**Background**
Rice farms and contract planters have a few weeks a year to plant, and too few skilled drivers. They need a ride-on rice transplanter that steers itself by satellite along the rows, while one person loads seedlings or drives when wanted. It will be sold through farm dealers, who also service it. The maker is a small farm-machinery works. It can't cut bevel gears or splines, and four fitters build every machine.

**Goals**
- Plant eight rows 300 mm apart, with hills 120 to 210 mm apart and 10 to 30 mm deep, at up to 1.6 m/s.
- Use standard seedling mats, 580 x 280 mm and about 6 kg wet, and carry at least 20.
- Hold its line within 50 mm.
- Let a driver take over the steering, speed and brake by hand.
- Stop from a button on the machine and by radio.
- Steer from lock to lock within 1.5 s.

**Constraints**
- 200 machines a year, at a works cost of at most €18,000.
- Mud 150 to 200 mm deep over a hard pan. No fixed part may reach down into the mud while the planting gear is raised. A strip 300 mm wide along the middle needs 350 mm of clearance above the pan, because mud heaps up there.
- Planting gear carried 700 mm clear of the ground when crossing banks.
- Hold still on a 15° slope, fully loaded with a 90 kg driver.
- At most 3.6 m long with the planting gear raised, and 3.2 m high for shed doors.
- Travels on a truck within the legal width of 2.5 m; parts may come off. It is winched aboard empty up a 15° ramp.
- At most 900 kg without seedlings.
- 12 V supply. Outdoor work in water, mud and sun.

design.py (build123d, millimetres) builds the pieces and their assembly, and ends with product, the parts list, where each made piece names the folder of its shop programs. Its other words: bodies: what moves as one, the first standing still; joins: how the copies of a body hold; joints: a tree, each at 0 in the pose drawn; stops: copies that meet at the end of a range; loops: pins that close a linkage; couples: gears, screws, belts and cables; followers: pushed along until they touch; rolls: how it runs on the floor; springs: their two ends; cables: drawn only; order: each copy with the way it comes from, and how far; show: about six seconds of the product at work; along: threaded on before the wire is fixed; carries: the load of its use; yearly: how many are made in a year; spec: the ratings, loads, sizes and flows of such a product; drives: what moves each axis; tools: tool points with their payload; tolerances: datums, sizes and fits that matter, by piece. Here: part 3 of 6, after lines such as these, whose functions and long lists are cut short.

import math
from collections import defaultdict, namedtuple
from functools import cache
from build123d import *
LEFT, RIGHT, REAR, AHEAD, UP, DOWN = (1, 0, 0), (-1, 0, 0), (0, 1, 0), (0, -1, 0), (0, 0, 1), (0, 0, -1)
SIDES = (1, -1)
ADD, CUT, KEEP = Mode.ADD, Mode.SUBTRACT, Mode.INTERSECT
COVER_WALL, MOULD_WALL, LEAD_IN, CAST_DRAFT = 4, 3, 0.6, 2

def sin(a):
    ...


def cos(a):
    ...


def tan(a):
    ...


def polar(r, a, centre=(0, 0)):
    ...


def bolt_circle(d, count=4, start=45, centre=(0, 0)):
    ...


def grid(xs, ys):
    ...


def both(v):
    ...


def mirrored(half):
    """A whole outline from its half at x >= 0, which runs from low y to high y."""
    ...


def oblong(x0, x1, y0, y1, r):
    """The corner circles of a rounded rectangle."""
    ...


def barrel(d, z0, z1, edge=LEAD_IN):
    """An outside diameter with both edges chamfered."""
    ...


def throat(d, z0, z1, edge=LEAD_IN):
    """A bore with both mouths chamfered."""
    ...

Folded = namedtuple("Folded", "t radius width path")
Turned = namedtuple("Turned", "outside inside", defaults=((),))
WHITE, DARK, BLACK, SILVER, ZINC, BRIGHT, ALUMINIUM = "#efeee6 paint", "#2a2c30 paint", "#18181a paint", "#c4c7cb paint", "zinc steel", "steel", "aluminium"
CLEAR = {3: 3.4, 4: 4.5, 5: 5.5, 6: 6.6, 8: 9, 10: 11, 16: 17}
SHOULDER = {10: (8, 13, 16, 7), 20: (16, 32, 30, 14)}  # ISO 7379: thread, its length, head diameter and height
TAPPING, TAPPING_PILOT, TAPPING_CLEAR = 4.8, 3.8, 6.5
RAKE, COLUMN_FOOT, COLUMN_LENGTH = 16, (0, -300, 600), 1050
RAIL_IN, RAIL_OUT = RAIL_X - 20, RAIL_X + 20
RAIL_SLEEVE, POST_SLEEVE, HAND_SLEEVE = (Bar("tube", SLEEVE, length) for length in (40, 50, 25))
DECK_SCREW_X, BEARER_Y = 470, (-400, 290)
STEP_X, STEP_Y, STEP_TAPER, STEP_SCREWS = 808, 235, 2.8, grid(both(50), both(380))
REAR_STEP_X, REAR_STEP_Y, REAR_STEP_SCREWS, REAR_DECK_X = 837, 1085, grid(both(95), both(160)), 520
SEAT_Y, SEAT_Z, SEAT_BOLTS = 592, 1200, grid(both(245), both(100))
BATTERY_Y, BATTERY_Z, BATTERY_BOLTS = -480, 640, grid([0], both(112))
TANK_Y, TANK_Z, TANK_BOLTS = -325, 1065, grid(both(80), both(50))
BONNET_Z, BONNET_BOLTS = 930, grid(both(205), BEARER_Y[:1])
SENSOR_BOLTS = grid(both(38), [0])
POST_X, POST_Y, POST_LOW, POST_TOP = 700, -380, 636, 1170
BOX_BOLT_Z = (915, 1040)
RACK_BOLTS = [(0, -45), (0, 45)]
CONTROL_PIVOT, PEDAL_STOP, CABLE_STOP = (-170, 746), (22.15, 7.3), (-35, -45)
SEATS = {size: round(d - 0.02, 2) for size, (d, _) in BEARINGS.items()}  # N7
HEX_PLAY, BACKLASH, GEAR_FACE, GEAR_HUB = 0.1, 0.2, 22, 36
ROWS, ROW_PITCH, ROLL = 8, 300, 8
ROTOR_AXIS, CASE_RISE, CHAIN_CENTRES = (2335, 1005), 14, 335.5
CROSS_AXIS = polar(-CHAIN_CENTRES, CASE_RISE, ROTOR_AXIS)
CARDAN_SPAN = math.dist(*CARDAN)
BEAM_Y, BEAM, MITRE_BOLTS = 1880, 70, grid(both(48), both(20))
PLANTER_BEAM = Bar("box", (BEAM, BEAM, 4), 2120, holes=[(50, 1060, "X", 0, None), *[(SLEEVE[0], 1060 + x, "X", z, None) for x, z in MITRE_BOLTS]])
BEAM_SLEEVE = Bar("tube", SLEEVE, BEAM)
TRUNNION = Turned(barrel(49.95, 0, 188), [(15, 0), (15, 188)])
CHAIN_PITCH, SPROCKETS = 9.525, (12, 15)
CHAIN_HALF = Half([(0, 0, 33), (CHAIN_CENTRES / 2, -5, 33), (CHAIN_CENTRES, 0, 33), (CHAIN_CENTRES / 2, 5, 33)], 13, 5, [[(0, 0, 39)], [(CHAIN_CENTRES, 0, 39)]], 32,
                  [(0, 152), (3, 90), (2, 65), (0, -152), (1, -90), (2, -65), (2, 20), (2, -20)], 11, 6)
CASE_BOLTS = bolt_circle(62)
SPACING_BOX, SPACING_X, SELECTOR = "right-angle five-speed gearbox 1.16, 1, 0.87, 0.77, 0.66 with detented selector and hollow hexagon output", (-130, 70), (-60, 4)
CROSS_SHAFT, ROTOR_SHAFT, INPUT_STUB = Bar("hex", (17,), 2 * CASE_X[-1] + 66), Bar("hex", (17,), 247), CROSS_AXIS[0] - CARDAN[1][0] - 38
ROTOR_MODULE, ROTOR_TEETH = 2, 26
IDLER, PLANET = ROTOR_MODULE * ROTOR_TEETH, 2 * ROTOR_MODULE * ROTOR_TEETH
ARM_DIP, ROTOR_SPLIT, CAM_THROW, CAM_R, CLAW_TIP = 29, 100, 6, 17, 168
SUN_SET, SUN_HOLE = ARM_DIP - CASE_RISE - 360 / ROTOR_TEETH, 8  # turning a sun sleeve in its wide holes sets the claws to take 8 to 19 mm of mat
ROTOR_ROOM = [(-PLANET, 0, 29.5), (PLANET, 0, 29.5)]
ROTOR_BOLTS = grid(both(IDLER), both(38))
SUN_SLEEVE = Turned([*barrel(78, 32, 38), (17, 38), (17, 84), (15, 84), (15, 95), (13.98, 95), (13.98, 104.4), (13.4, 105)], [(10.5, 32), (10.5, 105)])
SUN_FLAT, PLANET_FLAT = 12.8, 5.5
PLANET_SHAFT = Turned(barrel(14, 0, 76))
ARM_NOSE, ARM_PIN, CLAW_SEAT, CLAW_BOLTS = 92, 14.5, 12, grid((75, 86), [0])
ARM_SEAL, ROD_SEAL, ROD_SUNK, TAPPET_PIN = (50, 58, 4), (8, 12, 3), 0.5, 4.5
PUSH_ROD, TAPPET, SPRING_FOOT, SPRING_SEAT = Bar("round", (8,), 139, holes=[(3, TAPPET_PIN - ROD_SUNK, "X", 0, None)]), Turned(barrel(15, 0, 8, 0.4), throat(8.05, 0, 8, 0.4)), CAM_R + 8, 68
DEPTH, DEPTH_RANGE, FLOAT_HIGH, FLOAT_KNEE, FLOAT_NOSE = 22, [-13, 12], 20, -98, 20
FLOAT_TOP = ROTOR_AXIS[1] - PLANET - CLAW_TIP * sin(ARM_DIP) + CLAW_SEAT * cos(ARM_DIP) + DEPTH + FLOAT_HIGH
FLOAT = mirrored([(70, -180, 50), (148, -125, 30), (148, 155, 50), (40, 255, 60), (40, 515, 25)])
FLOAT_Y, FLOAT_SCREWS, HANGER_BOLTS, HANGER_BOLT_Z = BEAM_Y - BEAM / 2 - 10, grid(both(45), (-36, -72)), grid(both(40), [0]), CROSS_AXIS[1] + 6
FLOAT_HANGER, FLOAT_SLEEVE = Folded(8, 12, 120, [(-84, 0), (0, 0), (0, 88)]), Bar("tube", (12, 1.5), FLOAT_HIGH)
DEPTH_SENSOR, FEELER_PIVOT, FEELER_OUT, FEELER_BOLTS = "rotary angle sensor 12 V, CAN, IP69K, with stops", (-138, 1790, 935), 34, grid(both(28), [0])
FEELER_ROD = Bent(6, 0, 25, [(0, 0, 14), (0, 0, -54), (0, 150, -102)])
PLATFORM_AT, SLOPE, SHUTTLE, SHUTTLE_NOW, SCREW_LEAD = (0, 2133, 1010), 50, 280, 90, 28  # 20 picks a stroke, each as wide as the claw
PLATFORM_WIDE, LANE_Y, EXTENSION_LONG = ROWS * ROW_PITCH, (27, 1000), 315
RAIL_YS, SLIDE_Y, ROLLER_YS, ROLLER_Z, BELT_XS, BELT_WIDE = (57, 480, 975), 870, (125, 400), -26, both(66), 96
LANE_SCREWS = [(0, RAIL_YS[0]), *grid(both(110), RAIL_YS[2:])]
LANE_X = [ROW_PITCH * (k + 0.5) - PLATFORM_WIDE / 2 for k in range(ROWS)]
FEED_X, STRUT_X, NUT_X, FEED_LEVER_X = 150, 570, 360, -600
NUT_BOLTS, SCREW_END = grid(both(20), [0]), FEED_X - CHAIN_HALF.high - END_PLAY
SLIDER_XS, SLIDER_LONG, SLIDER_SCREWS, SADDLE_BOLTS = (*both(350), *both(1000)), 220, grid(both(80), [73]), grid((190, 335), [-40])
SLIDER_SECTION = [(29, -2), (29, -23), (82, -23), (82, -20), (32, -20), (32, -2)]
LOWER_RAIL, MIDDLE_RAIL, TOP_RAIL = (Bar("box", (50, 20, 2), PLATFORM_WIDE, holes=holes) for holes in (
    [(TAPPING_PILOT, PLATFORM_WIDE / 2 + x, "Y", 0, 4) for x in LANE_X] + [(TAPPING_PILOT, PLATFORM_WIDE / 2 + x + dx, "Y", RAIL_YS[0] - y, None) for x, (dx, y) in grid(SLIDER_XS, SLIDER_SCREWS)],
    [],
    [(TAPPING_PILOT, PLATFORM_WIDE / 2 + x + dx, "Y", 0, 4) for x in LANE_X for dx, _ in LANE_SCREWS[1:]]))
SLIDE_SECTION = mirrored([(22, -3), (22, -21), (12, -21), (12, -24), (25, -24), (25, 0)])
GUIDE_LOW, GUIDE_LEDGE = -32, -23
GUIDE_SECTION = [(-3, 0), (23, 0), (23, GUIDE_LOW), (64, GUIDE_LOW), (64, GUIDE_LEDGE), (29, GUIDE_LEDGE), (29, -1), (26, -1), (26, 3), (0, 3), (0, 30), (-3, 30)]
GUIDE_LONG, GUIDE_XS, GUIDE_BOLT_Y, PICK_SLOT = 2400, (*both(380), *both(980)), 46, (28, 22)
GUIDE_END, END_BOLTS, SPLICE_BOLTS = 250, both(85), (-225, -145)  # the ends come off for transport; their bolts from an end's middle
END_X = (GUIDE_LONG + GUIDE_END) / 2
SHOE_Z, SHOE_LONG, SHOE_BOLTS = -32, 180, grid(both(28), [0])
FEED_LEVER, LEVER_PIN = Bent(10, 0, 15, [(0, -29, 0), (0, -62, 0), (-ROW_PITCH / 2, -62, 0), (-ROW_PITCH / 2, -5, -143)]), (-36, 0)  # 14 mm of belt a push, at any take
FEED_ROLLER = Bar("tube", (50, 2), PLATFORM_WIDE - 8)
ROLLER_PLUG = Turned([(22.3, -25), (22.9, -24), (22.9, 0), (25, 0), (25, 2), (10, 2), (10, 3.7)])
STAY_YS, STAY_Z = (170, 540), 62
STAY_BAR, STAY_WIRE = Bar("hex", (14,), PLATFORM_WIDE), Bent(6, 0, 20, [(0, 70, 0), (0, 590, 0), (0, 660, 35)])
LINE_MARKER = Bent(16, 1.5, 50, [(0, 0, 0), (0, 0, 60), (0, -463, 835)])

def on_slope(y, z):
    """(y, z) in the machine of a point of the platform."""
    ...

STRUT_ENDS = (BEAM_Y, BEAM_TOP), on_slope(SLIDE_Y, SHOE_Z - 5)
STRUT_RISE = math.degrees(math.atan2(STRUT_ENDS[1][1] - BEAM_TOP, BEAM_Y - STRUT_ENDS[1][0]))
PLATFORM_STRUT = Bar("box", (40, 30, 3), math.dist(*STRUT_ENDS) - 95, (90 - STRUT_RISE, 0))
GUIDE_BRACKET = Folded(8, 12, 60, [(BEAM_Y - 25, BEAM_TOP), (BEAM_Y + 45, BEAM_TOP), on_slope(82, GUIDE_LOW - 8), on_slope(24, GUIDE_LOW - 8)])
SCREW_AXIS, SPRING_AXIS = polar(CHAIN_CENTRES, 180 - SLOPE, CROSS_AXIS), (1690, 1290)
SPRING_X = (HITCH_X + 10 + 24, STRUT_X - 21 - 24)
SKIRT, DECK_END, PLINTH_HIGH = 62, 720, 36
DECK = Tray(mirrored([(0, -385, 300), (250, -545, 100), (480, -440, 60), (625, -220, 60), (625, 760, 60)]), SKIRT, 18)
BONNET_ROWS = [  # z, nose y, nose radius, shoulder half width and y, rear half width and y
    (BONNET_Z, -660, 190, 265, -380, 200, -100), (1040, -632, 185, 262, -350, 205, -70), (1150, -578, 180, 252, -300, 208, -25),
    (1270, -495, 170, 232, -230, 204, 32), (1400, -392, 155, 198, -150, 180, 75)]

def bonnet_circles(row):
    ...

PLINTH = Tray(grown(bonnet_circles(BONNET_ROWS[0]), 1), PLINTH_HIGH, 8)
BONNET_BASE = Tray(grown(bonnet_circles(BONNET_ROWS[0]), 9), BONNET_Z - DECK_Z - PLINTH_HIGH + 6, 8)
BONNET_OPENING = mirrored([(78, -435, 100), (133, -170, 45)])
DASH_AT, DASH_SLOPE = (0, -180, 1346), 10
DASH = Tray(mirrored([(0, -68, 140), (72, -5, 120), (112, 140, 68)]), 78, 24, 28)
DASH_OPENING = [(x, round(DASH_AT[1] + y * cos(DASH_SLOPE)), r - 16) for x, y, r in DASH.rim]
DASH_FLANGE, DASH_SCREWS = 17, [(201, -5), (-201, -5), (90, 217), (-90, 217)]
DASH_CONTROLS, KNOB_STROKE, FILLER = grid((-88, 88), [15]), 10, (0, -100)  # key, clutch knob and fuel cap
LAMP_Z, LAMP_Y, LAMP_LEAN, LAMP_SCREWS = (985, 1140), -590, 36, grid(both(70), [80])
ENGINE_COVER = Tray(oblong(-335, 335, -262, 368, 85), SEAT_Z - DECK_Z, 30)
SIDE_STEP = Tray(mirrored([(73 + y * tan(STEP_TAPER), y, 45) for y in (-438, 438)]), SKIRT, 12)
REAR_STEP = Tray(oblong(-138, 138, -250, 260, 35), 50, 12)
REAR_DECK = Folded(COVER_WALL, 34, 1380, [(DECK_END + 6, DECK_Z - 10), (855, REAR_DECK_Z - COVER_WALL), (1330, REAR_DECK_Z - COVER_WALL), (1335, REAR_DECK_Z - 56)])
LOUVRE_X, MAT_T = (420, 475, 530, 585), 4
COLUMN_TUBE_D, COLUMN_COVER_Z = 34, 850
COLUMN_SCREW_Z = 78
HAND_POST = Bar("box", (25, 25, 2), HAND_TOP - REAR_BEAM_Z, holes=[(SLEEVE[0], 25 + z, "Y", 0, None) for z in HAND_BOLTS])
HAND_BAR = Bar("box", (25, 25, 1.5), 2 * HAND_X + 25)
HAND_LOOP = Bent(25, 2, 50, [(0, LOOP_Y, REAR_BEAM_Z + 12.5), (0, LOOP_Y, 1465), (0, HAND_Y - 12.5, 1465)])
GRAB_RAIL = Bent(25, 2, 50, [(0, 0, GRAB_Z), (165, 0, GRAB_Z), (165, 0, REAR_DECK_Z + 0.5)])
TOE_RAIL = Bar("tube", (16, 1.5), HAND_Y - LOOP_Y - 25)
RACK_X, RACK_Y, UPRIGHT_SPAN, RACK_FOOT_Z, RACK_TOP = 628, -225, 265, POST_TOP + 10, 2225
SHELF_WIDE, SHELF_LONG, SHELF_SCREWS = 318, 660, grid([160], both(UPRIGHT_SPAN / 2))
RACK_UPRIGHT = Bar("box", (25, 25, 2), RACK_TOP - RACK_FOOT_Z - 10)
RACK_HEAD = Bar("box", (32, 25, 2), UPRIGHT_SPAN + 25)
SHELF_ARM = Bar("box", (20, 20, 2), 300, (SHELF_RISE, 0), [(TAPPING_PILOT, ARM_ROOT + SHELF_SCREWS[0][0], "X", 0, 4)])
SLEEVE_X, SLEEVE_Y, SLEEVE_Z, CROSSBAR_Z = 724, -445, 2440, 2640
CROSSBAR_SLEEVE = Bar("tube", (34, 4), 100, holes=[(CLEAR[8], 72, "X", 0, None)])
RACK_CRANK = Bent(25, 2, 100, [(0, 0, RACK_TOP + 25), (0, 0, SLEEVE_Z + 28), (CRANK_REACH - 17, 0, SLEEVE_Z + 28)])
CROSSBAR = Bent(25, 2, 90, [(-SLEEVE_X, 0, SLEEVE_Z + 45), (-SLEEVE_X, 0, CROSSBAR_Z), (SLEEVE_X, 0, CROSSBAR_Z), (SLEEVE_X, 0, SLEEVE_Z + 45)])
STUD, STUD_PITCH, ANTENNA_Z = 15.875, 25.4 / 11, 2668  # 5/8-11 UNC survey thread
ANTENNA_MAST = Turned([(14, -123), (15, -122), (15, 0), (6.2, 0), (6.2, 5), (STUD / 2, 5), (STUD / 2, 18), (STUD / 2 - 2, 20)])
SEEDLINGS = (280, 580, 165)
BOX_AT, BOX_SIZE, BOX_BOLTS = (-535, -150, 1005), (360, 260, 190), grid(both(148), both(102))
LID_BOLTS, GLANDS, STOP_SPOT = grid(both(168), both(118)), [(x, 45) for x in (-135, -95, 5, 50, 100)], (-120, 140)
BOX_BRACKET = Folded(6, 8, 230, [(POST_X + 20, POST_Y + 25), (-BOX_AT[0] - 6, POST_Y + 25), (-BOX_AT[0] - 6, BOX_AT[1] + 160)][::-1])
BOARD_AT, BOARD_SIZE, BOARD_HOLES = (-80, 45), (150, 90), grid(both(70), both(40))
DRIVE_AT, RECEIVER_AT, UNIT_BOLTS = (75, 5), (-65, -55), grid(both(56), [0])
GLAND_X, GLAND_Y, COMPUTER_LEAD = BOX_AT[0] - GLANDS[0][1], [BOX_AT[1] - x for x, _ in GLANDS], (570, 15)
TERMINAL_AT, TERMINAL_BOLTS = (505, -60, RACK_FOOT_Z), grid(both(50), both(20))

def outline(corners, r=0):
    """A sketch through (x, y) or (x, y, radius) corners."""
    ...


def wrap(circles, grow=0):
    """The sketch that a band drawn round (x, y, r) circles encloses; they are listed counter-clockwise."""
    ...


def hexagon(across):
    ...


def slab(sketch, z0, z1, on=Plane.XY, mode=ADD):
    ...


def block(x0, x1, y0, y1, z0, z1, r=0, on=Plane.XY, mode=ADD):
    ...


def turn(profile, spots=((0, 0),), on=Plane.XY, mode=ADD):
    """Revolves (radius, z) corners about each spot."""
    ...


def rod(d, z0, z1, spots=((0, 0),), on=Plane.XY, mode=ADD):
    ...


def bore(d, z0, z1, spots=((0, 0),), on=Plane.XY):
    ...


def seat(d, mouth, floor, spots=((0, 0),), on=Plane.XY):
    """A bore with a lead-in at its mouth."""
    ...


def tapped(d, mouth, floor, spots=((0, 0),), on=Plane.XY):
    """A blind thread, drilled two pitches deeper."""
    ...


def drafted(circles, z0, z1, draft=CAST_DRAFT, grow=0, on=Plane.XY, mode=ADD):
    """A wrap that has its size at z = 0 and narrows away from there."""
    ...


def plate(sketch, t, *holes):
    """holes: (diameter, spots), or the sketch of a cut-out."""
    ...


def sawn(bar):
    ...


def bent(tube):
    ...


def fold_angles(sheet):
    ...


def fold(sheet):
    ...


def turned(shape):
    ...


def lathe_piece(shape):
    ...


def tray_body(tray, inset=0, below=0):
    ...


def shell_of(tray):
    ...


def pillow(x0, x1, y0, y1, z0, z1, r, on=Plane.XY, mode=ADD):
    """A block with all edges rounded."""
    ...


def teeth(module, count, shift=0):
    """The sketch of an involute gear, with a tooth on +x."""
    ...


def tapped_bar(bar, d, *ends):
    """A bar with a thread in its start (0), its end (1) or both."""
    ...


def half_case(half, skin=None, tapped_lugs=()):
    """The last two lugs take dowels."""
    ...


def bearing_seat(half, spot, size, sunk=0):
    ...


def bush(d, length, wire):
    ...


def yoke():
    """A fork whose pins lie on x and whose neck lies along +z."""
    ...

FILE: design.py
def make_cardan_yoke():
    with BuildPart() as part:
        yoke()
        rod(36, 37, 70)
        slab(hexagon(22), 38, 70, mode=CUT)
    return part.part


def make_cardan_cross():
    with BuildPart() as part:
        block(-9, 9, -9, 9, -8, 8)
        for plane in (Plane.YZ, Plane.XZ):
            for s in SIDES:
                turn([(0, s * 9), (7, s * 9), (7, s * 22), (5, s * 22), (5, s * 29), (0, s * 29)], on=plane)
    return part.part


def make_cardan_tube():
    with BuildPart() as part:
        yoke()
        rod(30, 40, CARDAN_SPAN - 70)
        slab(hexagon(19.1), 55, CARDAN_SPAN, mode=CUT)
    return part.part


def make_cardan_bar():
    with BuildPart() as part:
        yoke()
        slab(hexagon(19), 40, CARDAN_SPAN - 60)
    return part.part


# ---------------------------------------------------------------- planting unit
def make_planter_beam():
    return sawn(PLANTER_BEAM)


def make_trunnion():
    return lathe_piece(TRUNNION)


def cheek(rise):
    reach = CROSS_AXIS[0] - BEAM_Y - BEAM / 2
    return plate(outline([(-reach, -31, 1), (-30, -31), (-20, -38), (38, -38), (38, 38), (-20, 38), (-30, 31), (-reach, 31, 1)], 12), 6, (CLEAR[6], bolt_circle(62, start=45 + rise)), (30, [(0, 0)]))


def make_case_cheek():
    return cheek(CASE_RISE)


def make_feed_cheek():
    return cheek(-SLOPE)


def make_platform_strut():
    return sawn(PLATFORM_STRUT)


def make_shoe_bracket():
    with BuildPart() as part:
        fold(shoe_bracket())
        bore(CLEAR[6], SHOE_Z - 6, SHOE_Z, [(x, SLIDE_Y) for x, _ in SHOE_BOLTS], Plane(PLATFORM))
    return part.part


def shoe_bracket():
    end = polar(PLATFORM_STRUT.length, 180 - STRUT_RISE, STRUT_ENDS[0])
    rise = (math.dist(*STRUT_ENDS) - PLATFORM_STRUT.length) * tan(STRUT_RISE - SLOPE) + 5 / cos(STRUT_RISE - SLOPE)
    return Folded(5, 5, 80, [polar(-26, 90 - STRUT_RISE, end), polar(rise, 90 - STRUT_RISE, end), on_slope(SLIDE_Y + 18, SHOE_Z)])


def make_slide_shoe():
    with BuildPart() as part:
        slab(outline(shoe_section()), -SHOE_LONG / 2, SHOE_LONG / 2)
        bore(TAPPING_PILOT, -SHOE_Z, 0, [(0, x) for x, _ in SHOE_BOLTS], Plane.XZ)
    return part.part


def shoe_section():
    return mirrored([(11, SHOE_Z), (11, -20.6), (21.6, -20.6), (21.6, -3)])


def make_guide_bracket():
    with BuildPart() as part:
        fold(GUIDE_BRACKET)
        bore(CLEAR[6] + 1, GUIDE_LOW - 9, GUIDE_LOW + 1, [(0, GUIDE_BOLT_Y)], Plane(PLATFORM))
    return part.part


def make_guide_rail():
    with BuildPart() as part:
        slab(outline(GUIDE_SECTION), -GUIDE_LONG / 2, GUIDE_LONG / 2, Plane.YZ)
        for x in LANE_X:
            block(x - PICK_SLOT[0] / 2, x + PICK_SLOT[0] / 2, -20, PICK_SLOT[1], -1, 31, 6.5, mode=CUT)
        bore(6, GUIDE_LOW, GUIDE_LEDGE, grid([*GUIDE_XS, *[s * (END_X + x) for s, x in grid(SIDES, SPLICE_BOLTS)]], [GUIDE_BOLT_Y]))
    return part.part


def make_guide_rail_end():
    with BuildPart() as part:
        slab(outline(GUIDE_SECTION), -GUIDE_END / 2, GUIDE_END / 2, Plane.YZ)
        bore(6, GUIDE_LOW, GUIDE_LEDGE, grid(END_BOLTS, [GUIDE_BOLT_Y]))
    return part.part


def make_guide_splice():
    return plate(wrap([(SPLICE_BOLTS[0], 0, 14), (END_BOLTS[0], 0, 14)]), 6, (CLEAR[6], grid(SPLICE_BOLTS + END_BOLTS, [0])))


def make_strut_plate():
    spring = (SPRING_AXIS[0] - SCREW_AXIS[0], SPRING_AXIS[1] - SCREW_AXIS[1])
    return plate(wrap([(10, -60, 25), (34, 20, 25), (*spring, 28), (-40, 0, 20)]), 6, (6, screw_bearing_bolts()))


def screw_bearing_bolts():
    return [polar(38, a) for a in (-45, 85)]


def make_spring_tab():
    return plate(outline([(0, -15, 1), (24, -15), (24, 15), (0, 15, 1)], 3), 5, (8, [(14, 0)]))


def make_roll_spring():
    return bush(32, SPRING_X[1] - SPRING_X[0], 5.5)


def make_beam_sleeve():
    return sawn(BEAM_SLEEVE)


def make_tube_plug_16():
    return tube_plug(LINE_MARKER)


def make_tube_plug_25():
    return tube_plug(HAND_LOOP)


def tube_plug(tube):
    r = tube.d / 2
    return lathe_piece(Turned([(r - tube.wall - 1, -14), (r - tube.wall, -12), (r - tube.wall, 0), (r, 0), (r, 2), (r - 2, 4)]))


def make_line_marker():
    return bent(LINE_MARKER)


def make_float_plate():
    return plate(wrap(oblong(-60, 60, -30, 18, 5)), 10, (8, HANGER_BOLTS))


def make_float_hanger():
    slot = [HANGER_BOLT_Z - FLOAT_TOP - travel for travel in DEPTH_RANGE[::-1]]
    with BuildPart() as part:
        fold(FLOAT_HANGER)
        bore(8, 0, FLOAT_HANGER.t, FLOAT_SCREWS)
        for x, _ in HANGER_BOLTS:
            slab(wrap([(x, slot[0] + 0.2, 4.2), (x, slot[1] - 0.2, 4.2)]), 0, FLOAT_HANGER.t, Plane.XZ, CUT)
    return part.part


def float_line(z):
    """The side view of the surface that lies z above the float's top, from beyond its upturned nose to beyond its tail."""
    knee = FLOAT_KNEE + z * tan(FLOAT_NOSE / 2)
    return [polar(200, 180 - FLOAT_NOSE, (knee, z)), (knee, z, 60 - z), (700, z)]


def float_body(inset=0):
    """The screws pass through moulded tubes, so that it stays tight."""
    with BuildPart() as part:
        edge = outline(FLOAT).outer_wire()
        slab(Face(edge.offset_2d(-inset) if inset else edge), -50, 100)
        slab(outline(float_line(inset - FLOAT_HIGH) + float_line(-inset)[::-1]), -200, 200, Plane.YZ, KEEP)
        fillet([e for face in part.faces() if abs(face.normal_at().Z) < 0.01 for e in face.edges() if abs((e % 0.5).Z) < 0.9], 7 - inset)
        for z in (1, -FLOAT_HIGH - 1):
            turn([(0, z), (6.5 + inset, z), (6.2 + inset, -FLOAT_HIGH / 2), (0, -FLOAT_HIGH / 2)], FLOAT_SCREWS, mode=CUT)
    return part.part


def make_float():
    with BuildPart() as part:
        add(float_body())
        add(float_body(COVER_WALL), mode=CUT)
    return part.part


def make_float_sleeve():
    return sawn(FLOAT_SLEEVE)


def make_wide_washer_m8():
    return plate(wrap([(0, 0, 12)]), 2, (8.4, [(0, 0)]))


def make_wide_washer_m6():
    return plate(wrap([(0, 0, 9)]), 1.6, (6.4, [(0, 0)]))


def make_button_screw_m8x30():
    with BuildPart() as part:
        turned(Turned([(4, -30), (4, 0), (7, 0), (7, 0.7), (6.3, 1.8), (2.9, 4.4)]))
        slab(hexagon(4.8), 1.8, 4.4, mode=CUT)
    return part.part


def make_depth_sensor_tab():
    reach = BEAM_Y - BEAM / 2 - FEELER_PIVOT[1]
    return plate(outline([(-40, -16, 10), (reach, -34), (reach, 18), (-40, 18, 10)], 1), 6, (6, FEELER_BOLTS))


def make_depth_sensor():
    with BuildPart() as part:
        slab(wrap([(*spot, 10) for spot in FEELER_BOLTS]), 0, 6)
        rod(40, 0, 25)
        bore(10.05, 5, 25)
        bore(CLEAR[6], 0, 6, FEELER_BOLTS)
    return part.part


def make_depth_sensor_hub():
    with BuildPart() as part:
        turned(Turned([(5, 5), (5, 25.2), (10, 25.2), (10, FEELER_OUT + 9)]))
        bore(6.05, -11, 11, [(0, FEELER_OUT)], Plane.XZ)
        bore(5, FEELER_OUT, FEELER_OUT + 9)
    return part.part


def make_feeler_rod():
    return bent(FEELER_ROD)


def make_feeler_skid():
    return plate(wrap(oblong(-30, 30, -95, 0, 10)), 1.5)


def make_mitre_box():
    face = CROSS_AXIS[0] - BEAM_Y - BEAM / 2
    with BuildPart() as part:
        slab(outline([(-face, -35), (42, -35, 25), (42, 42, 25), (-face, 42)]), *SPACING_X, Plane.YZ)
        bore(30.1, *SPACING_X, on=Plane.YZ)
        bore(12.1, -42, -20, [SELECTOR], Plane.XZ)
        bore(25.5, 0, face, on=Plane.XZ)
        bore(8, face - 20, face, MITRE_BOLTS, Plane.XZ)
    return part.part


def make_mitre_box_input():
    with BuildPart() as part:
        rod(25.4, 15.2, INPUT_STUB - 32)
        slab(hexagon(22), INPUT_STUB - 32, INPUT_STUB)
    return part.part


def make_mitre_box_output():
    with BuildPart() as part:
        rod(30, *SPACING_X)
        slab(hexagon(17), *SPACING_X, mode=CUT)
    return part.part


def make_spacing_selector():
    with BuildPart() as part:
        rod(12, -22, 6)
        slab(wrap([(0, 0, 11), (40, 0, 7)]), 6, 14)
    return part.part


def make_cross_shaft():
    return tapped_bar(CROSS_SHAFT, 8, 0, 1)


def make_rotor_shaft():
    return tapped_bar(ROTOR_SHAFT, 8, 0, 1)


def make_chain_case_half():
    with BuildPart() as part:
        half_case(CHAIN_HALF, tapped_lugs=range(3))
        for x in (0, CHAIN_CENTRES):
            bearing_seat(CHAIN_HALF, (x, 0), 17)
            tapped(6, CHAIN_HALF.high, CHAIN_HALF.high - 12, [(x + dx, y) for dx, y in CASE_BOLTS])
    return part.part


def sprocket_r(count):
    return CHAIN_PITCH * count / 2 / math.pi


def sprocket(count):
    r = sprocket_r(count)
    with BuildPart() as part:
        rod(2 * r, -2.6, 2.6)
        bore(6.4, -3, 3, bolt_circle(2 * r, count, 0))
        rod(26, -17.5, 17.5)
        slab(hexagon(17), -18, 18, mode=CUT)
    return part.part


def make_small_sprocket():
    return sprocket(SPROCKETS[0])


def make_large_sprocket():
    return sprocket(SPROCKETS[1])


def make_chain():
    wheels = [(0, 0, sprocket_r(SPROCKETS[0])), (CHAIN_CENTRES, 0, sprocket_r(SPROCKETS[1]))]
    return plate(wrap(wheels, 4), 12, wrap(wheels, 0.03))


def rotor_bosses(outer):
    """Diameter, height and places of the bosses of a rotary case's half."""
    return [(26, 16, grid(both(IDLER), [0])), *([(36, 24, [(0, 0)]), (36, 35, grid(both(PLANET), [0]))] if outer else [(56, 16, [(0, 0)])])]


def rotor_skin(outer, stock=0):
    top = max(high for _, high, _ in rotor_bosses(outer))
    with BuildPart() as part:
        drafted(ROTOR_ROOM, -stock, 10, grow=4.5)
        for d, high, spots in rotor_bosses(outer):
            for spot in spots:
                drafted([(*spot, d / 2)], 0, high + stock * (high == top))
        for x, y in ROTOR_BOLTS:
            drafted([(x, y, 6.5), (x, 0.8 * y, 8)], -stock, 9)
    return part.part


def rotor_room(beyond=0):
    with BuildPart() as part:
        drafted(ROTOR_ROOM, -beyond, 5.4)
    return part.part


def rotor_half(outer):
    add(rotor_skin(outer))
    add(rotor_room(), mode=CUT)
    bore(10, 0, 16, grid(both(IDLER), [0]))
    bore(CLEAR[5] if outer else 5, 0, 9, ROTOR_BOLTS)


def make_rotary_case():
    with BuildPart() as part:
        rotor_half(True)
        slab(hexagon(17 + HEX_PLAY), 0, 24, mode=CUT)
        seat(22, 35, 0, grid(both(PLANET), [0]))
        bore(9.5, 9, 20, ROTOR_BOLTS)
    return part.part


def make_rotary_case_back():
    with BuildPart() as part:
        rotor_half(False)
        seat(SEATS[6806], 16, 9)
        bore(36, 0, 9)
    return part.part


def d_bore(d, flat):
    """A round hole with one flat, toward +x."""
    y = math.sqrt(d * d / 4 - flat * flat)
    return Face(Wire([Edge.make_three_point_arc((flat, y), (-d / 2, 0), (flat, -y)), Edge.make_line((flat, -y), (flat, y))]))


def rotor_gear(hole):
    return plate(teeth(ROTOR_MODULE, ROTOR_TEETH), 10, hole)


def make_sun_gear():
    return rotor_gear(d_bore(28.05, SUN_FLAT + 0.04))


def make_idler_gear():
    return rotor_gear(wrap([(0, 0, 5.06)]))


def make_planet_gear():
    return rotor_gear(d_bore(14.1, PLANET_FLAT + 0.04))


def make_sun_sleeve():
    with BuildPart() as part:
        turned(SUN_SLEEVE)
        block(SUN_FLAT, 20, -20, 20, 95, 105, mode=CUT)
        for s in SIDES:  # a pair of holes for each hand
            bore(SUN_HOLE, 32, 38, bolt_circle(62, 2, s * (45 - SUN_SET)))
    return part.part


def make_flange_screw_m6x16():
    with BuildPart() as part:
        turned(Turned([(3, -16), (3, 0), (7.1, 0), (7.1, 1.1), (5, 2)]))
        slab(hexagon(10), 1, 6.6)
    return part.part


def make_planet_shaft():
    with BuildPart() as part:
        turned(PLANET_SHAFT)
        block(PLANET_FLAT, 10, -10, 10, 0, 10, mode=CUT)
        bore(5, -10, 10, [(0, ROW_PITCH / 2 + ARM_PIN - ROTOR_SPLIT + 5)], Plane.XZ)
    return part.part


def make_cam_sleeve():
    with BuildPart() as part:
        rod(22.06, -8, 0)
        rod(ARM_SEAL[0], 0, 6)
        rod(2 * CAM_R, 6, 22, [(CAM_THROW, 0)])
        bore(14.12, -8, 23)
    return part.part


def make_planet_bush():
    return lathe_piece(Turned(barrel(22, 0, 20), throat(14.04, 0, 20)))


def arm_skin():
    """x runs to the claw and z is the planet shaft."""
    with BuildPart() as part:
        turn([(0, -14), (31.5, -14), (32, 0), (31.5, 12, 3), (12, 12), (11.5, 21), (0, 21)])
        for s in SIDES:
            drafted([(-31, -10, 3), (30, -10, 3), (ARM_NOSE - 3, -9.5, 3), (ARM_NOSE - 3, 9.5, 3), (30, 10, 3), (-31, 10, 3)], 0, s * 11.5)
    return part.part


def arm_room(beyond=0):
    with BuildPart() as part:
        drafted([(0, 0, 27.3)], -beyond, 22, on=Plane.XY.offset(-14))
    return part.part


def make_planting_arm():
    with BuildPart() as part:
        add(arm_skin())
        add(arm_room(), mode=CUT)
        bore(14.03, 8, 21)
        seat(ARM_SEAL[1], -14, ARM_SEAL[2] - 14)
        bore(ROD_SEAL[1], ARM_NOSE - ROD_SEAL[2], ARM_NOSE + 1, on=Plane.YZ)
        bore(16, -35, SPRING_SEAT, on=Plane.YZ)
        bore(8.06, SPRING_SEAT, ARM_NOSE + 1, on=Plane.YZ)
        bore(5, -15, 15, [(0, ARM_PIN)], Plane.XZ)
        for s in SIDES:
            block(56, 100, s * CLAW_SEAT, s * 20, -15, 15, mode=CUT)
        bore(4, -20, 20, CLAW_BOLTS, Plane.XZ)
    return part.part


def lip_seal(shaft, housing, wide):
    return lathe_piece(Turned(barrel(housing, 0, wide, 0.4), [(shaft / 2 + 0.8, 0), (shaft / 2, 1), (shaft / 2, wide - 1), (shaft / 2 + 0.8, wide)]))


def make_arm_seal():
    return lip_seal(*ARM_SEAL)


def make_rod_seal():
    return lip_seal(*ROD_SEAL)


def make_arm_cap():
    with BuildPart() as part:
        turn([(0, 0), (11.5, 0), (11.5, 2), (8, 2), (8, 4), (7.2, 4.5), (8, 5), (8, 6.5), (7.2, 7), (6, 7), (6, 2), (0, 2)])
    return part.part


def make_push_rod():
    return sawn(PUSH_ROD)


def make_tappet():
    with BuildPart() as part:
        turned(TAPPET)
        bore(3, -8, 8, [(0, TAPPET_PIN)], Plane.YZ)
    return part.part


def make_push_rod_spring():
    return bush(13, SPRING_SEAT - SPRING_FOOT, 1.2)


def make_claw():
    with BuildPart() as part:
        slab(outline([(66, -9, 2), (120, -9), (CLAW_TIP, -7), (CLAW_TIP, -4.5), (112, -3, 2.5), (112, 3, 2.5), (CLAW_TIP, 4.5), (CLAW_TIP, 7), (120, 9), (66, 9, 2)]), 0, 2)
        bore(CLEAR[4], 0, 2, CLAW_BOLTS)
        slab(outline([(CLAW_TIP, 0.3), (CLAW_TIP, 3), (CLAW_TIP - 2.7 / tan(20), 3)]), -10, 10, Plane.XZ, CUT)
    return part.part


def make_shuttle_screw():
    with BuildPart() as part:
        slab(hexagon(17), SCREW_END, FEED_X + CHAIN_HALF.high)
        rod(24, FEED_X + CHAIN_HALF.high, STRUT_X - 43)
        rod(17, STRUT_X - 43, STRUT_X - 22)
        bore(8, SCREW_END, SCREW_END + 16)
    return part.part


def make_shuttle_nut():
    with BuildPart() as part:
        block(-28, 28, -18, 18, -20, 20, 6)
        bore(24.1, -20, 20)
        bore(7.5, -18, 18, NUT_BOLTS, Plane.XZ)
    return part.part


def make_screw_bearing():
    return plate(wrap([(0, 0, 18), *[(*spot, 11) for spot in screw_bearing_bolts()]]), 8, (17.25, [(0, 0)]), (CLEAR[6] + 1, screw_bearing_bolts()))


def make_shuttle_bracket():
    """Stands upright behind the nut, and reaches the underside of the middle rail."""
    y, z = on_slope(RAIL_YS[1], -20)
    top = z - SCREW_AXIS[1] + (y - SCREW_AXIS[0] - 26) * tan(SLOPE)
    return plate(outline(mirrored([(20, -30, 8), (20, 70, 40), (75, top - 12, 8), (75, top, 1)])), 8, (6, [spot[::-1] for spot in NUT_BOLTS]))


def roller_notches(gap):
    """The corners of an upper edge that runs down the slope."""
    r = FEED_ROLLER.size[0] / 2 + gap
    return [corner for y in ROLLER_YS[::-1] for corner in ((y + r, -1, 1), (y + r, ROLLER_Z - r, r), (y - r, ROLLER_Z - r, r), (y - r, -1, 1))]


def make_platform_rib():
    low, middle, high = RAIL_YS[0] + 25, RAIL_YS[1], SLIDE_Y - 25
    corners = [(low, -1), (low, -82, 30), (440, -82, 60), (600, -44, 60), (high, -22), (high, -1), (middle + 25, -1), (middle + 25, -20), (middle - 25, -20), (middle - 25, -1)]
    return plate(outline(corners + roller_notches(3), 1), 6, (6, SADDLE_BOLTS))


def make_roller_saddle():
    low, high = ROLLER_YS[0] - 38, ROLLER_YS[1] + 38
    return plate(outline([(low, -1), (low, -66, 25), (high, -66, 25), (high, -1), *roller_notches(0.4)], 2), 8, (CLEAR[6] + 1, SADDLE_BOLTS))


def make_platform_slider():
    with BuildPart() as part:
        slab(outline(SLIDER_SECTION), -SLIDER_LONG / 2, SLIDER_LONG / 2, Plane.YZ)
        bore(CLEAR[5], GUIDE_LEDGE, 0, SLIDER_SCREWS)
    return part.part


def make_lower_rail():
    return sawn(LOWER_RAIL)


def make_middle_rail():
    return sawn(MIDDLE_RAIL)


def make_top_rail():
    return sawn(TOP_RAIL)


def make_slide_rail():
    return plate(outline(SLIDE_SECTION), PLATFORM_WIDE)


def make_platform_side():
    corners = [(LANE_Y[0] + 6, -19, 2), (85, -19), (100, -52), (430, -52), (470, -28), (LANE_Y[1] + 4, -28, 4), (LANE_Y[1] + 4, 30), (600, STAY_Z + 16), (90, STAY_Z + 16), (LANE_Y[0], 35)]
    return plate(outline(corners, 15), 5, (10.2, grid(ROLLER_YS, [ROLLER_Z])), (CLEAR[6], grid(STAY_YS, [STAY_Z])))


def make_lane():
    half = ROW_PITCH / 2 - 0.5
    with BuildPart() as part:
        drafted(oblong(-half, half, *LANE_Y, 1.5), 0, MOULD_WALL)
        for x in both(half - 3):
            drafted([(x, LANE_Y[0] + 4, 1.6), (x, LANE_Y[1] - 58, 1.6)], 1, 36, 0.7)
        for x in range(-108, 109, 36):
            drafted([(x, 450 if x else 170, 1), (x, LANE_Y[1] - 58, 1)], 1, 7, 1)
        for x in BELT_XS:
            drafted(oblong(x - BELT_WIDE / 2 - 0.5, x + BELT_WIDE / 2 + 0.5, ROLLER_YS[0] - 24, ROLLER_YS[1] + 24, 4), -1, MOULD_WALL + 1, -3, mode=CUT)
        drafted(oblong(-8.5, 8.5, ROLLER_YS[0] - 24, ROLLER_YS[0] + 24, 4), -1, MOULD_WALL + 1, -3, mode=CUT)
        bore(TAPPING_CLEAR, 0, MOULD_WALL, LANE_SCREWS)
    return part.part


def make_lane_extension():
    with BuildPart() as part:
        drafted([(141, 5, 5), (116, EXTENSION_LONG - 30, 30), (-116, EXTENSION_LONG - 30, 30), (-141, 5, 5)], 0, 4)
        for x in range(-114, 115, 38):
            drafted([(x, 180, 10), (x, EXTENSION_LONG - 26, 10)], -1, 5, -3, mode=CUT)
        for x in range(-133, 134, 38):
            drafted([(x, 50, 1.3), (x, EXTENSION_LONG - 22, 1.3)], 1, 13, 1)
        bore(TAPPING_CLEAR, 0, 4, [(x, 25) for x, _ in LANE_SCREWS[1:]])
    return part.part


def make_feed_roller():
    return sawn(FEED_ROLLER)


def make_roller_plug():
    with BuildPart() as part:
        turned(ROLLER_PLUG)
        tapped(8, 3.7, -12)
    return part.part


def make_feed_belt():
    rollers = [(y, ROLLER_Z, FEED_ROLLER.size[0] / 2) for y in ROLLER_YS]
    return plate(wrap(rollers, 6), BELT_WIDE, wrap(rollers))


def make_feed_ratchet_hub():
    return lathe_piece(Turned([(27, -7), (27, -2), (28, -2), (28, 2), (27, 2), (27, 7)], throat(50.2, -7, 7)))


def make_feed_ratchet_ring():
    with BuildPart() as part:
        slab(wrap([(0, 0, 31), (*LEVER_PIN, 9)]), -7, 7)
        bore(4, -7, 7, [LEVER_PIN])
        bore(54.1, -7, 7)
        bore(56.1, -2.05, 2.05)
        bore(FEED_LEVER.d, -50, FEED_LEVER.path[0][1], on=Plane.YZ)
    return part.part


def make_feed_lever():
    with BuildPart() as part:
        add(bent(FEED_LEVER))
        bore(4, -7, 7, [LEVER_PIN], Plane.YZ)
    return part.part

def make_feed_cam():
    with BuildPart() as part:
        slab(wrap([(0, 0, 17), (47, 0, 8)]), -6, 6)
        slab(hexagon(17.2), -6, 6, mode=CUT)
        bore(6, 0, 20, on=Plane.XZ)
    return part.part


def make_stay_bar():
    with BuildPart() as part:
        add(sawn(STAY_BAR))
        tapped(6, 0, 14)
        tapped(6, PLATFORM_WIDE, PLATFORM_WIDE - 14)
    return part.part


def make_stay_wire():
    return bent(STAY_WIRE)


# ---------------------------------------------------------------- decks, bonnet and seat
def make_deck():
    with BuildPart() as part:
        shell_of(DECK)
        block(-700, 700, DECK_END, 900, -1, 200, mode=CUT)
        for opening in deck_openings():
            slab(opening, 20, 200, mode=CUT)
        bore(22, 20, 200, BONNET_BOLTS)
        bore(TAPPING_CLEAR, 40, 200, grid(both(DECK_SCREW_X), BEARER_Y))
    return part.part


def deck_openings():
    levers = [wrap([(x, CONTROL_PIVOT[0] - 18, 11), (x, CONTROL_PIVOT[0] + 62, 11)]) for x in both(RAIL_IN - 19)]
    return [wrap(BONNET_OPENING), wrap(oblong(-312, 312, 385, DECK_END + 40, 20)), *cable_ways(), *levers]


def cable_ways():
    return [wrap([(GLAND_X, GLAND_Y[k], 14) for k in (0, -1)]), wrap([(COMPUTER_LEAD[0], COMPUTER_LEAD[1] + y, 12) for y in both(5)])]


def grooves(xs, y0, y1):
    return [wrap([(x, y0, 4), (x, y1, 4)]) for x in xs]


def make_floor_mat():
    edge = mirrored([(0, -70, 0), (290, -70), (290, -365), (545, -365), (650, -210), (650, DECK_END - 20), (350, DECK_END - 20), (350, 315), (0, 315, 0)])
    lanes = [x for k in range(4) for x in both(395 + 70 * k)]
    return plate(outline([p for p in edge if p[0]], 15), MAT_T, (14, grid(both(DECK_SCREW_X), BEARER_Y[1:])), *cable_ways(), *grooves(lanes, -190, 250), *grooves(lanes, 330, 660), *grooves(range(-315, 316, 70), -30, 250))


def make_side_step():
    with BuildPart() as part:
        shell_of(SIDE_STEP)
        bore(TAPPING_CLEAR, 20, SKIRT, STEP_SCREWS)
    return part.part


def make_step_mat():
    return plate(wrap(SIDE_STEP.rim, -22), MAT_T, (14, STEP_SCREWS), *grooves((-45, 0, 45), -340, -20), *grooves((-60, 0, 60), 20, 340))


def make_rear_step():
    with BuildPart() as part:
        shell_of(REAR_STEP)
        bore(TAPPING_CLEAR, 20, REAR_STEP.high, REAR_STEP_SCREWS)
    return part.part


def rear_deck_screws():
    return [(side + x, REAR_STEP_Y + y) for side in both(REAR_DECK_X) for x, y in REAR_STEP_SCREWS]


def make_rear_deck():
    slope = fold_angles(REAR_DECK)[0][0]
    riser = Plane((0, *REAR_DECK.path[0]), LEFT, (0, -sin(slope), cos(slope)))
    with BuildPart() as part:
        fold(REAR_DECK)
        slab(outline([(-340, 700), (340, 700), (340, 965, 80), (-340, 965, 80)]), 800, 1200, mode=CUT)
        block(-140, 140, 1190, 1400, 1000, 1200, 25, mode=CUT)  # way for the upper links
        for louvre in grooves([x for v in LOUVRE_X for x in both(v)], 85, 215):
            slab(louvre, -1, 10, riser, CUT)
        bore(TAPPING_CLEAR, 1080, 1200, rear_deck_screws())
    return part.part


def make_engine_cover():
    with BuildPart() as part:
        shell_of(ENGINE_COVER)
        bore(23, ENGINE_COVER.high - 10, ENGINE_COVER.high, SEAT_BOLTS)
        bore(25, -400, -300, grid(range(-200, 201, 40), (190, 230, 300)), Plane.XZ)  # the engine's hot air leaves at the back
    return part.part


def make_seat_spacer():
    return plate(wrap([(0, 0, 10.5)]), COVER_WALL, (8.4, [(0, 0)]))


def make_seat():
    back = Plane((0, 100, 50), LEFT, (0, sin(12), cos(12)))
    with BuildPart() as part:
        block(-262, 262, -120, 120, 0, 5, 15)
        block(-170, 170, -200, 150, 5, 30, 30)
        pillow(-225, 225, -305, 160, 22, 112, 42)
        pillow(-222, 222, 0, 92, 0, 300, 42, back)
        pillow(-160, 160, -340, 85, 92, 190, 38, mode=CUT)
        rod(14, 70, 250, grid((-90, 0, 90), [-2]), back, CUT)
        bore(CLEAR[8], 0, 5, SEAT_BOLTS)
    return part.part


def make_bonnet_plinth():
    with BuildPart() as part:
        shell_of(PLINTH)
        slab(wrap(BONNET_OPENING), 20, 100, mode=CUT)
        bore(22, 20, 100, BONNET_BOLTS)
    return part.part


def make_bonnet_base():
    with BuildPart() as part:
        shell_of(BONNET_BASE)
        slab(wrap(BONNET_OPENING), 20, 100, mode=CUT)
        bore(CLEAR[8], 20, 100, BONNET_BOLTS)
    return part.part


DASH_PLANE = Plane(DASH_AT, LEFT, (0, sin(DASH_SLOPE), cos(DASH_SLOPE)))
LAMP_BACK = Plane((0, LAMP_Y, LAMP_Z[0]), LEFT, (0, -cos(LAMP_LEAN), sin(LAMP_LEAN)))


def lamp_bay(grow=0):
    low, high = LAMP_Z[0] - grow, LAMP_Z[1] + grow
    back = [(LAMP_Y + (z - LAMP_Z[0]) * tan(LAMP_LEAN) + grow / cos(LAMP_LEAN), z, 14 + grow) for z in (low, high)]
    return Solid.extrude(Plane.YZ.offset(-300) * outline([(-700, low), *back, (-700, high)]), (600, 0, 0))


@cache
def bonnet_body(inset=0, bay=True):
    """The bonnet's skin, or the surface that lies inset inside it."""
    sections = []
    for k, row in enumerate(BONNET_ROWS):
        low, high = BONNET_ROWS[max(k - 1, 0)], BONNET_ROWS[min(k + 1, len(BONNET_ROWS) - 1)]
        nose, wide, narrow, tail = (inset * (math.hypot(1, (high[i] - low[i]) / (high[0] - low[0])) - 1) for i in (1, 3, 5, 6))
        leaning = (row[0], row[1] + nose, row[2], row[3] - wide, row[4] + nose / 2, row[5] - narrow, row[6] - tail)
        sections.append(Pos(0, 0, row[0]) * wrap(bonnet_circles(leaning), -inset))
    with BuildPart() as part:
        loft(sections)
        split(bisect_by=DASH_PLANE.offset(-inset), keep=Keep.BOTTOM)
        if inset > 0:
            split(bisect_by=Plane.XY.offset(BONNET_Z + inset))
        if 0 <= inset <= COVER_WALL:
            fillet([edge for face in part.faces().filter_by(GeomType.PLANE) if abs(face.normal_at().Z) > 0.9 for edge in face.edges()], 8 - inset)
        if bay:
            add(lamp_bay(inset), mode=CUT)
            fillet([edge for edge in part.edges(Select.LAST) if edge.geom_type != GeomType.LINE and lamp_bay(inset).distance_to(edge @ 0.5) < 0.01], 10 - inset)
    return part.part


def make_bonnet():
    with BuildPart() as part:
        add(bonnet_body())
        add(bonnet_body(COVER_WALL), mode=CUT)
        slab(wrap(BONNET_OPENING), BONNET_Z - 1, BONNET_Z + 6, mode=CUT)
        slab(wrap(DASH_OPENING), DASH_AT[2] - 45, DASH_AT[2] + 45, mode=CUT)
        bore(CLEAR[8], BONNET_Z - 1, BONNET_Z + 6, BONNET_BOLTS)
        bore(TAPPING_CLEAR, -6, 1, LAMP_SCREWS, LAMP_BACK)
        bore(12, -6, 1, [(0, LAMP_SCREWS[0][1])], LAMP_BACK)
        bore(7, -6, 1, DASH_SCREWS, DASH_PLANE)
    return part.part


def make_headlamp():
    with BuildPart() as part:
        add(bonnet_body(-2, bay=False))
        add(lamp_bay(), mode=KEEP)
        block(-300, 300, -700, 0, LAMP_Z[0] + 1, LAMP_Z[1] - 1, mode=KEEP)
        bore(TAPPING_PILOT, 0, 16, LAMP_SCREWS, LAMP_BACK)
        for s in SIDES:  # the two reflectors
            add(Pos(s * 118, -695, 1100) * Solid.make_sphere(110), mode=CUT)
    return part.part


def dash_body(inset=0, below=0):
    with BuildPart() as part:
        drafted(DASH.rim, -below - 2, COVER_WALL - inset, 3, DASH_FLANGE - inset)
        if not inset:
            fillet(part.faces().sort_by(Axis.Z)[-1].edges(), COVER_WALL)
            split(bisect_by=Plane.XY)
        add(tray_body(DASH, inset))
    return part.part


def column_opening():
    axis = Axis(COLUMN_FOOT, (0, sin(RAKE), cos(RAKE)))
    return wrap([(0, DASH_PLANE.to_local_coords(DASH_PLANE.offset(DASH.high).intersect(axis)).Y, 26)])


def make_dash_panel():
    with BuildPart() as part:
        add(dash_body())
        add(tray_body(DASH, COVER_WALL, 1), mode=CUT)
        slab(column_opening(), 30, 100, mode=CUT)
        bore(76, 30, 100, [FILLER])
        bore(19.5, 30, 100, DASH_CONTROLS)
        bore(CLEAR[6], 0, COVER_WALL, DASH_SCREWS)
    return part.part


def make_rivet_nut():
    return lathe_piece(Turned([(3.5, -13), (3.5, 0), (5.5, 0), (5.5, 0.9)], [(2.5, -13), (2.5, 0.9)]))


def make_key_switch():
    with BuildPart() as part:
        turned(Turned([(8.5, -40), (8.5, -14), (9.5, -14), (9.5, 0), (13, 0), (12, 4)]))
        block(-1.5, 1.5, -10, 10, 4, 24, 1)
    return part.part


def make_clutch_knob_guide():
    return lathe_piece(Turned([(8.5, -30), (8.5, -14), (9.5, -14), (9.5, 0), (13, 0), (12, 4)], [(4.05, -30), (4.05, 4)]))


def make_clutch_knob():
    return lathe_piece(Turned([(6, -34 - KNOB_STROKE), (6, -30 - KNOB_STROKE), (4, -30 - KNOB_STROKE), (4, 4), (7, 4), (7, 14), (16, 18), (14, 25)]))


def make_panel_nut():
    return plate(hexagon(27), 6, (19, [(0, 0)]))


def make_column_cover():
    with BuildPart() as part:
        neck = COLUMN_TUBE_D / 2 + 0.2
        turn([(62, 0), (52, 100, 22), (neck, 100), (neck, 70), (neck + 3, 70), (neck + 3, 97.5), (49.7, 97.5, 19.5), (59.5, 0)])
        rod(15, neck + 1, 52, [(0, COLUMN_SCREW_Z)], Plane.YZ)
        bore(10, 32, 60, [(0, COLUMN_SCREW_Z)], Plane.YZ)
        bore(TAPPING_PILOT, 0, 32, [(0, COLUMN_SCREW_Z)], Plane.YZ)
    return part.part


def make_steering_wheel():
    with BuildPart() as part:
        Torus(171, 14)
        turn([(0, -88), (42, -88), (54, -40, 10), (0, -34)])
        for angle in (0, 110, -110):
            spoke = Plane((0, 0, 0), (*polar(1, angle), 0), (*polar(1, angle - 90), 0))
            slab(outline([(35, -70), (172, -7), (167, 6), (35, -48)]), -10, 10, spoke)
        bore(25.05, -88, -48)
        bore(6, -60, 60, [(0, -76)], Plane.XZ)
    return part.part


# ---------------------------------------------------------------- hand rails, racks and antennas
def make_hand_post():
    return sawn(HAND_POST)


def make_hand_post_sleeve():
    return sawn(HAND_SLEEVE)


def make_hand_bar():
    return sawn(HAND_BAR)


def make_hand_loop():
    return bent(HAND_LOOP)


def make_grab_rail():
    return bent(GRAB_RAIL)


def make_toe_rail():
    return sawn(TOE_RAIL)


def make_rack_foot():
    x, y = RACK_X - POST_X, RACK_Y - POST_Y
    return plate(wrap([(20, -46, 18), (20, 60, 18), (x, y + UPRIGHT_SPAN / 2, 26), (x, -38, 26)]), 10, (CLEAR[10], RACK_BOLTS))


def make_rack_upright():
    return sawn(RACK_UPRIGHT)


def make_rack_head():
    return sawn(RACK_HEAD)


def make_rack_plate():
    half = UPRIGHT_SPAN / 2 - 12.5
    return plate(wrap(oblong(-half, half, -45, 45, 2)), 3)


def make_shelf_arm():
    return sawn(SHELF_ARM)


def make_shelf():
    edge = oblong(0, SHELF_WIDE, -SHELF_LONG / 2, SHELF_LONG / 2, 12)
    with BuildPart() as part:
        drafted(edge, 0, 42, 0.7)
        drafted(edge, MOULD_WALL, 43, -0.7, -MOULD_WALL, mode=CUT)
        slab(outline([(-1, 22), (20, 22), (30, 43), (-1, 43)]), -400, 400, Plane.XZ, CUT)
        slab(outline([(SHELF_WIDE + 1, 22), (SHELF_WIDE - 40, 22), (SHELF_WIDE - 45, 43), (SHELF_WIDE + 1, 43)]), -400, 400, Plane.XZ, CUT)
        for x, y in grid((35, 183), (-230, 0, 230)):
            drafted(oblong(x, x + 100, y - 70, y + 70, 15), -1, MOULD_WALL + 1, -3, mode=CUT)
        bore(TAPPING_CLEAR, 0, MOULD_WALL, SHELF_SCREWS)
    return part.part


def make_seedling_mat():
    wide, long, high = SEEDLINGS
    with BuildPart() as part:
        for size, tufts, plane, mode in ((wide, 7, Plane.XZ, ADD), (long, 13, Plane.YZ, KEEP)):
            tips = [((size / 2 + 12) * (1 - k / tufts), high - 22 * (k % 2) - 5 * (k % 3)) for k in range(2 * tufts + 1)]
            slab(outline([(-size / 2, 0), (size / 2, 0), (size / 2, 45), *tips, (-size / 2, 45)]), -long, long, plane, mode)
        bore(14, 0, 6, grid([0], both(UPRIGHT_SPAN / 2)))
    return part.part


def make_rack_crank():
    return bent(RACK_CRANK)


def make_crossbar_sleeve():
    return sawn(CROSSBAR_SLEEVE)


def make_crossbar():
    with BuildPart() as part:
        add(bent(CROSSBAR))
        bore(CLEAR[8], -20, 20, grid(both(SLEEVE_X), [SLEEVE_Z + CROSSBAR_SLEEVE.holes[0][1]]), Plane.XZ)
    return part.part


def make_antenna_mast():
    return lathe_piece(ANTENNA_MAST)


def make_gnss_antenna():
    with BuildPart() as part:
        turn([(0, 0), (22, 0), (26, 22), (76, 36), (76, 50, 6), (40, 66, 60), (0, 68)])
        bore(STUD, 0, 24)
        rod(12, 10, 34, [(0, 42)])
    return part.part


# ---------------------------------------------------------------- supply and electronics
def make_battery():
    with BuildPart() as part:
        block(-55, 55, -100, 100, 0, 160, 6)
        block(-30, 30, -122, 122, 0, 8, 4)
        rod(16, 160, 175, grid([25], both(75)))
        bore(CLEAR[6], 0, 8, BATTERY_BOLTS)
    return part.part


def make_fuel_tank():
    with BuildPart() as part:
        pillow(-135, 135, -85, 90, 0, 200, 22)
        neck = Plane(at(0, -TANK_Y, -TANK_Z) * DASH_PLANE.location)
        rod(50, -130, DASH.high, [FILLER], neck)
        rod(64, DASH.high - 4, DASH.high + 16, [FILLER], neck)
        bore(6, 0, 12, TANK_BOLTS)
    return part.part


def make_attitude_sensor():
    with BuildPart() as part:
        block(-46, 46, -28, 28, 0, 6, 5)
        block(-29, 29, -28, 28, 6, 38, 6)
        bore(CLEAR[6], 0, 6, SENSOR_BOLTS)
    return part.part


def make_box_bracket():
    with BuildPart() as part:
        fold(BOX_BRACKET)
        bore(6, -600, -500, [(z, BOX_AT[1] + y) for y, z in BOX_BOLTS], Plane.XZ)
        block(-75, 75, BOX_AT[1] - 115, BOX_AT[1] + 115, -600, -500, 20, Plane.XZ, CUT)
        block(-130, -58, POST_X - 30, POST_X + 40, POST_Y, POST_Y + 40, 5, mode=CUT)
        bore(CLEAR[8], POST_Y, POST_Y + 40, [(BOX_AT[2] - z, POST_X) for z in BOX_BOLT_Z])
    return part.part


def box_inserts():
    return [(x + dx, y + dy) for x, y in (DRIVE_AT, RECEIVER_AT) for dx, dy in UNIT_BOLTS], [(BOARD_AT[0] + x, BOARD_AT[1] + y) for x, y in BOARD_HOLES]


def make_control_box():
    wide, high, deep = BOX_SIZE[0] / 2, BOX_SIZE[1] / 2, BOX_SIZE[2]
    with BuildPart() as part:
        block(-wide, wide, -high, high, 0, deep, 12)
        block(2 - wide, wide - 2, 2 - high, high - 2, 2, deep, 10, mode=CUT)
        rod(22, 2, deep, LID_BOLTS)
        bore(5, deep - 16, deep, LID_BOLTS)
        for spots, d, depth in zip(box_inserts(), (5, 3), (13, 10)):
            rod(d + 4, 2, 16, spots)
            bore(d, 16 - depth, 16, spots)
        bore(CLEAR[6], 0, 2, BOX_BOLTS)
        rod(30, high, high + 12, GLANDS, Plane.XZ)
        bore(20, high - 3, high + 12, GLANDS, Plane.XZ)
        bore(22.3, -high - 1, 3 - high, [STOP_SPOT], Plane.XZ)
    return part.part


def make_sealing_washer():
    return plate(wrap([(0, 0, 7)]), 2, (6.2, [(0, 0)]))


def make_control_box_lid():
    return plate(wrap(oblong(*both(-BOX_SIZE[0] / 2), *both(-BOX_SIZE[1] / 2), 12)), 3, (CLEAR[5], LID_BOLTS))


def make_emergency_stop_button():
    return lathe_piece(Turned([(11, -45), (11, 0), (15, 0), (15, 8), (9, 8), (9, 14), (20, 14), (20, 20), (14, 25)]))


def make_stop_button_nut():
    return plate(hexagon(30), 6, (22, [(0, 0)]))


def boxed_unit(wide, long, high):
    with BuildPart() as part:
        block(-64, 64, -15, 15, 0, 4, 4)
        block(-wide / 2, wide / 2, -long / 2, long / 2, 0, high, 5)
        bore(CLEAR[5], 0, 4, UNIT_BOLTS)
    return part.part


def make_servo_drive():
    return boxed_unit(96, 170, 110)


def make_rtk_receiver():
    return boxed_unit(96, 80, 50)


def make_controller_board():
    return plate(outline([(x, y) for x, y in mirrored([(BOARD_SIZE[0] / 2, y) for y in both(-BOARD_SIZE[1] / 2)])]), 1.6, (3.2, BOARD_HOLES))


def make_terminal_plate():
    return plate(wrap(oblong(-70, 135, -60, 35, 12)), 6, (CLEAR[6], TERMINAL_BOLTS))


def make_computer():
    with BuildPart() as part:
        pillow(-88, 88, -50, 50, 0, 120, 10)
        pillow(-95, 68, -45, 55, 100, 245, 8)
        bore(6, 0, 12, TERMINAL_BOLTS)
        bore(5, 231, 245, [(x - 25, y) for x, y in UNIT_BOLTS])
    return part.part


def make_radio_modem():
    return boxed_unit(96, 70, 88)


# ---------------------------------------------------------------- places, joins and order of assembly
places, where_is, bodies = defaultdict(list), {}, defaultdict(list, frame=[])
joins, joints, couples, loops, followers, springs, stops = [], [], [], [], [], [], []


def at(x=0, y=0, z=0, axis=UP, across=None):
    """A place whose z lies along axis and whose x lies along across."""
    return Plane((x, y, z), x_dir=across or (REAR if axis[0] else LEFT), z_dir=axis).location


FLIP = at(axis=DOWN)


def point(place, x=0, y=0, z=0):
    return [round(v, 4) for v in (place * Pos(x, y, z)).position]


def heading(place, way=UP):
    return [round(v, 7) for v in (place * Pos(*way)).position - place.position]


def copies(piece, shape):
    return [place * shape for place in places[piece]]


def listed(names):
    return [names] if isinstance(names, str) else list(names)


def travel_of(copy):
    """A screw comes from its own length away, and most other pieces from a hand's breadth."""
    piece = copy.rsplit("-", 1)[0]
    if "screw " in piece and piece[-1].isdigit():
        return int(piece.split("x")[-1]) + 3 + ("Shoulder" in piece and SHOULDER[int(piece.split()[-1][:2])][1])
    return 25 if "Lock nut" in piece or "washer" in piece else 100


class Stage:
    """An assembly that is built in a frame of its own. Each copy comes in along its own z unless a way is given."""

    def __init__(self, name, frame=Location(), body="frame"):
        self.name, self.frame, self.body, self.steps = name, frame, body, []

    def copy(self, piece, place, body=None, **joined):
        places[piece].append(self.frame * place)
        name = f"{piece}-{len(places[piece])}"
        where_is[name] = self.frame * place
        bodies[body or self.body].append(name)
        joins.extend([name, other, kind] for kind, others in joined.items() for other in listed(others))
        return name

    def step(self, names, way):
        if isinstance(way, str):
            self.steps.append({"put": names, "in_place": way})
        elif isinstance(way[0], tuple):
            self.steps.append({"put": names, "path": [heading(self.frame, move) for move in way]})
        else:
            self.steps.append({"put": names, "from": heading(self.frame, way), "travel": travel_of(names[0])})

    def put(self, piece, where, way=None, body=None, **joined):
        """One copy at a place, or one at each of a list of places."""
        many = where if isinstance(where, list) else [where]
        names = [self.copy(piece, place, body, **joined) for place in many]
        for name, place in zip(names, many):
            self.step([name], way or heading(place))
        return names if isinstance(where, list) else names[0]

    def fix(self, piece, face, spots=((0, 0),), **words):
        return self.put(piece, [face * Pos(x, y) for x, y in spots], **words)

    def bearing(self, size, place, housing, shaft, turning, way=None, outer_body=None):
        rings = [self.copy(f"Bearing {size} outer ring", place, outer_body, press=housing), self.copy(f"Bearing {size} inner ring", place, turning, press=shaft)]
        self.step(rings, way or heading(place))
        return rings

    def take(self, other, way):
        self.steps.append({"group": other.name, "steps": other.steps})
        self.step(["@" + other.name], way)

    def joint(self, name, place, on=None, kind="hinge", **words):
        """The body of the same name moves about, or along, the z of that place."""
        joints.append({"name": name, "type": kind, "on": on or self.body, "moves": name, "at": point(self.frame * place), "axis": heading(self.frame * place), **words})


def coming(piece, later=1):
    """The name of a copy that is still to be put."""
    return f"{piece}-{len(places[piece]) + later}"


def made(folder, material, finish):
    return {"folder": folder, "material": material, "finish": finish}


def bought(what, finish=BRIGHT, grams=None, **words):
    return {"bought": what, "finish": finish, **({"grams": grams} if grams else {}), **words}
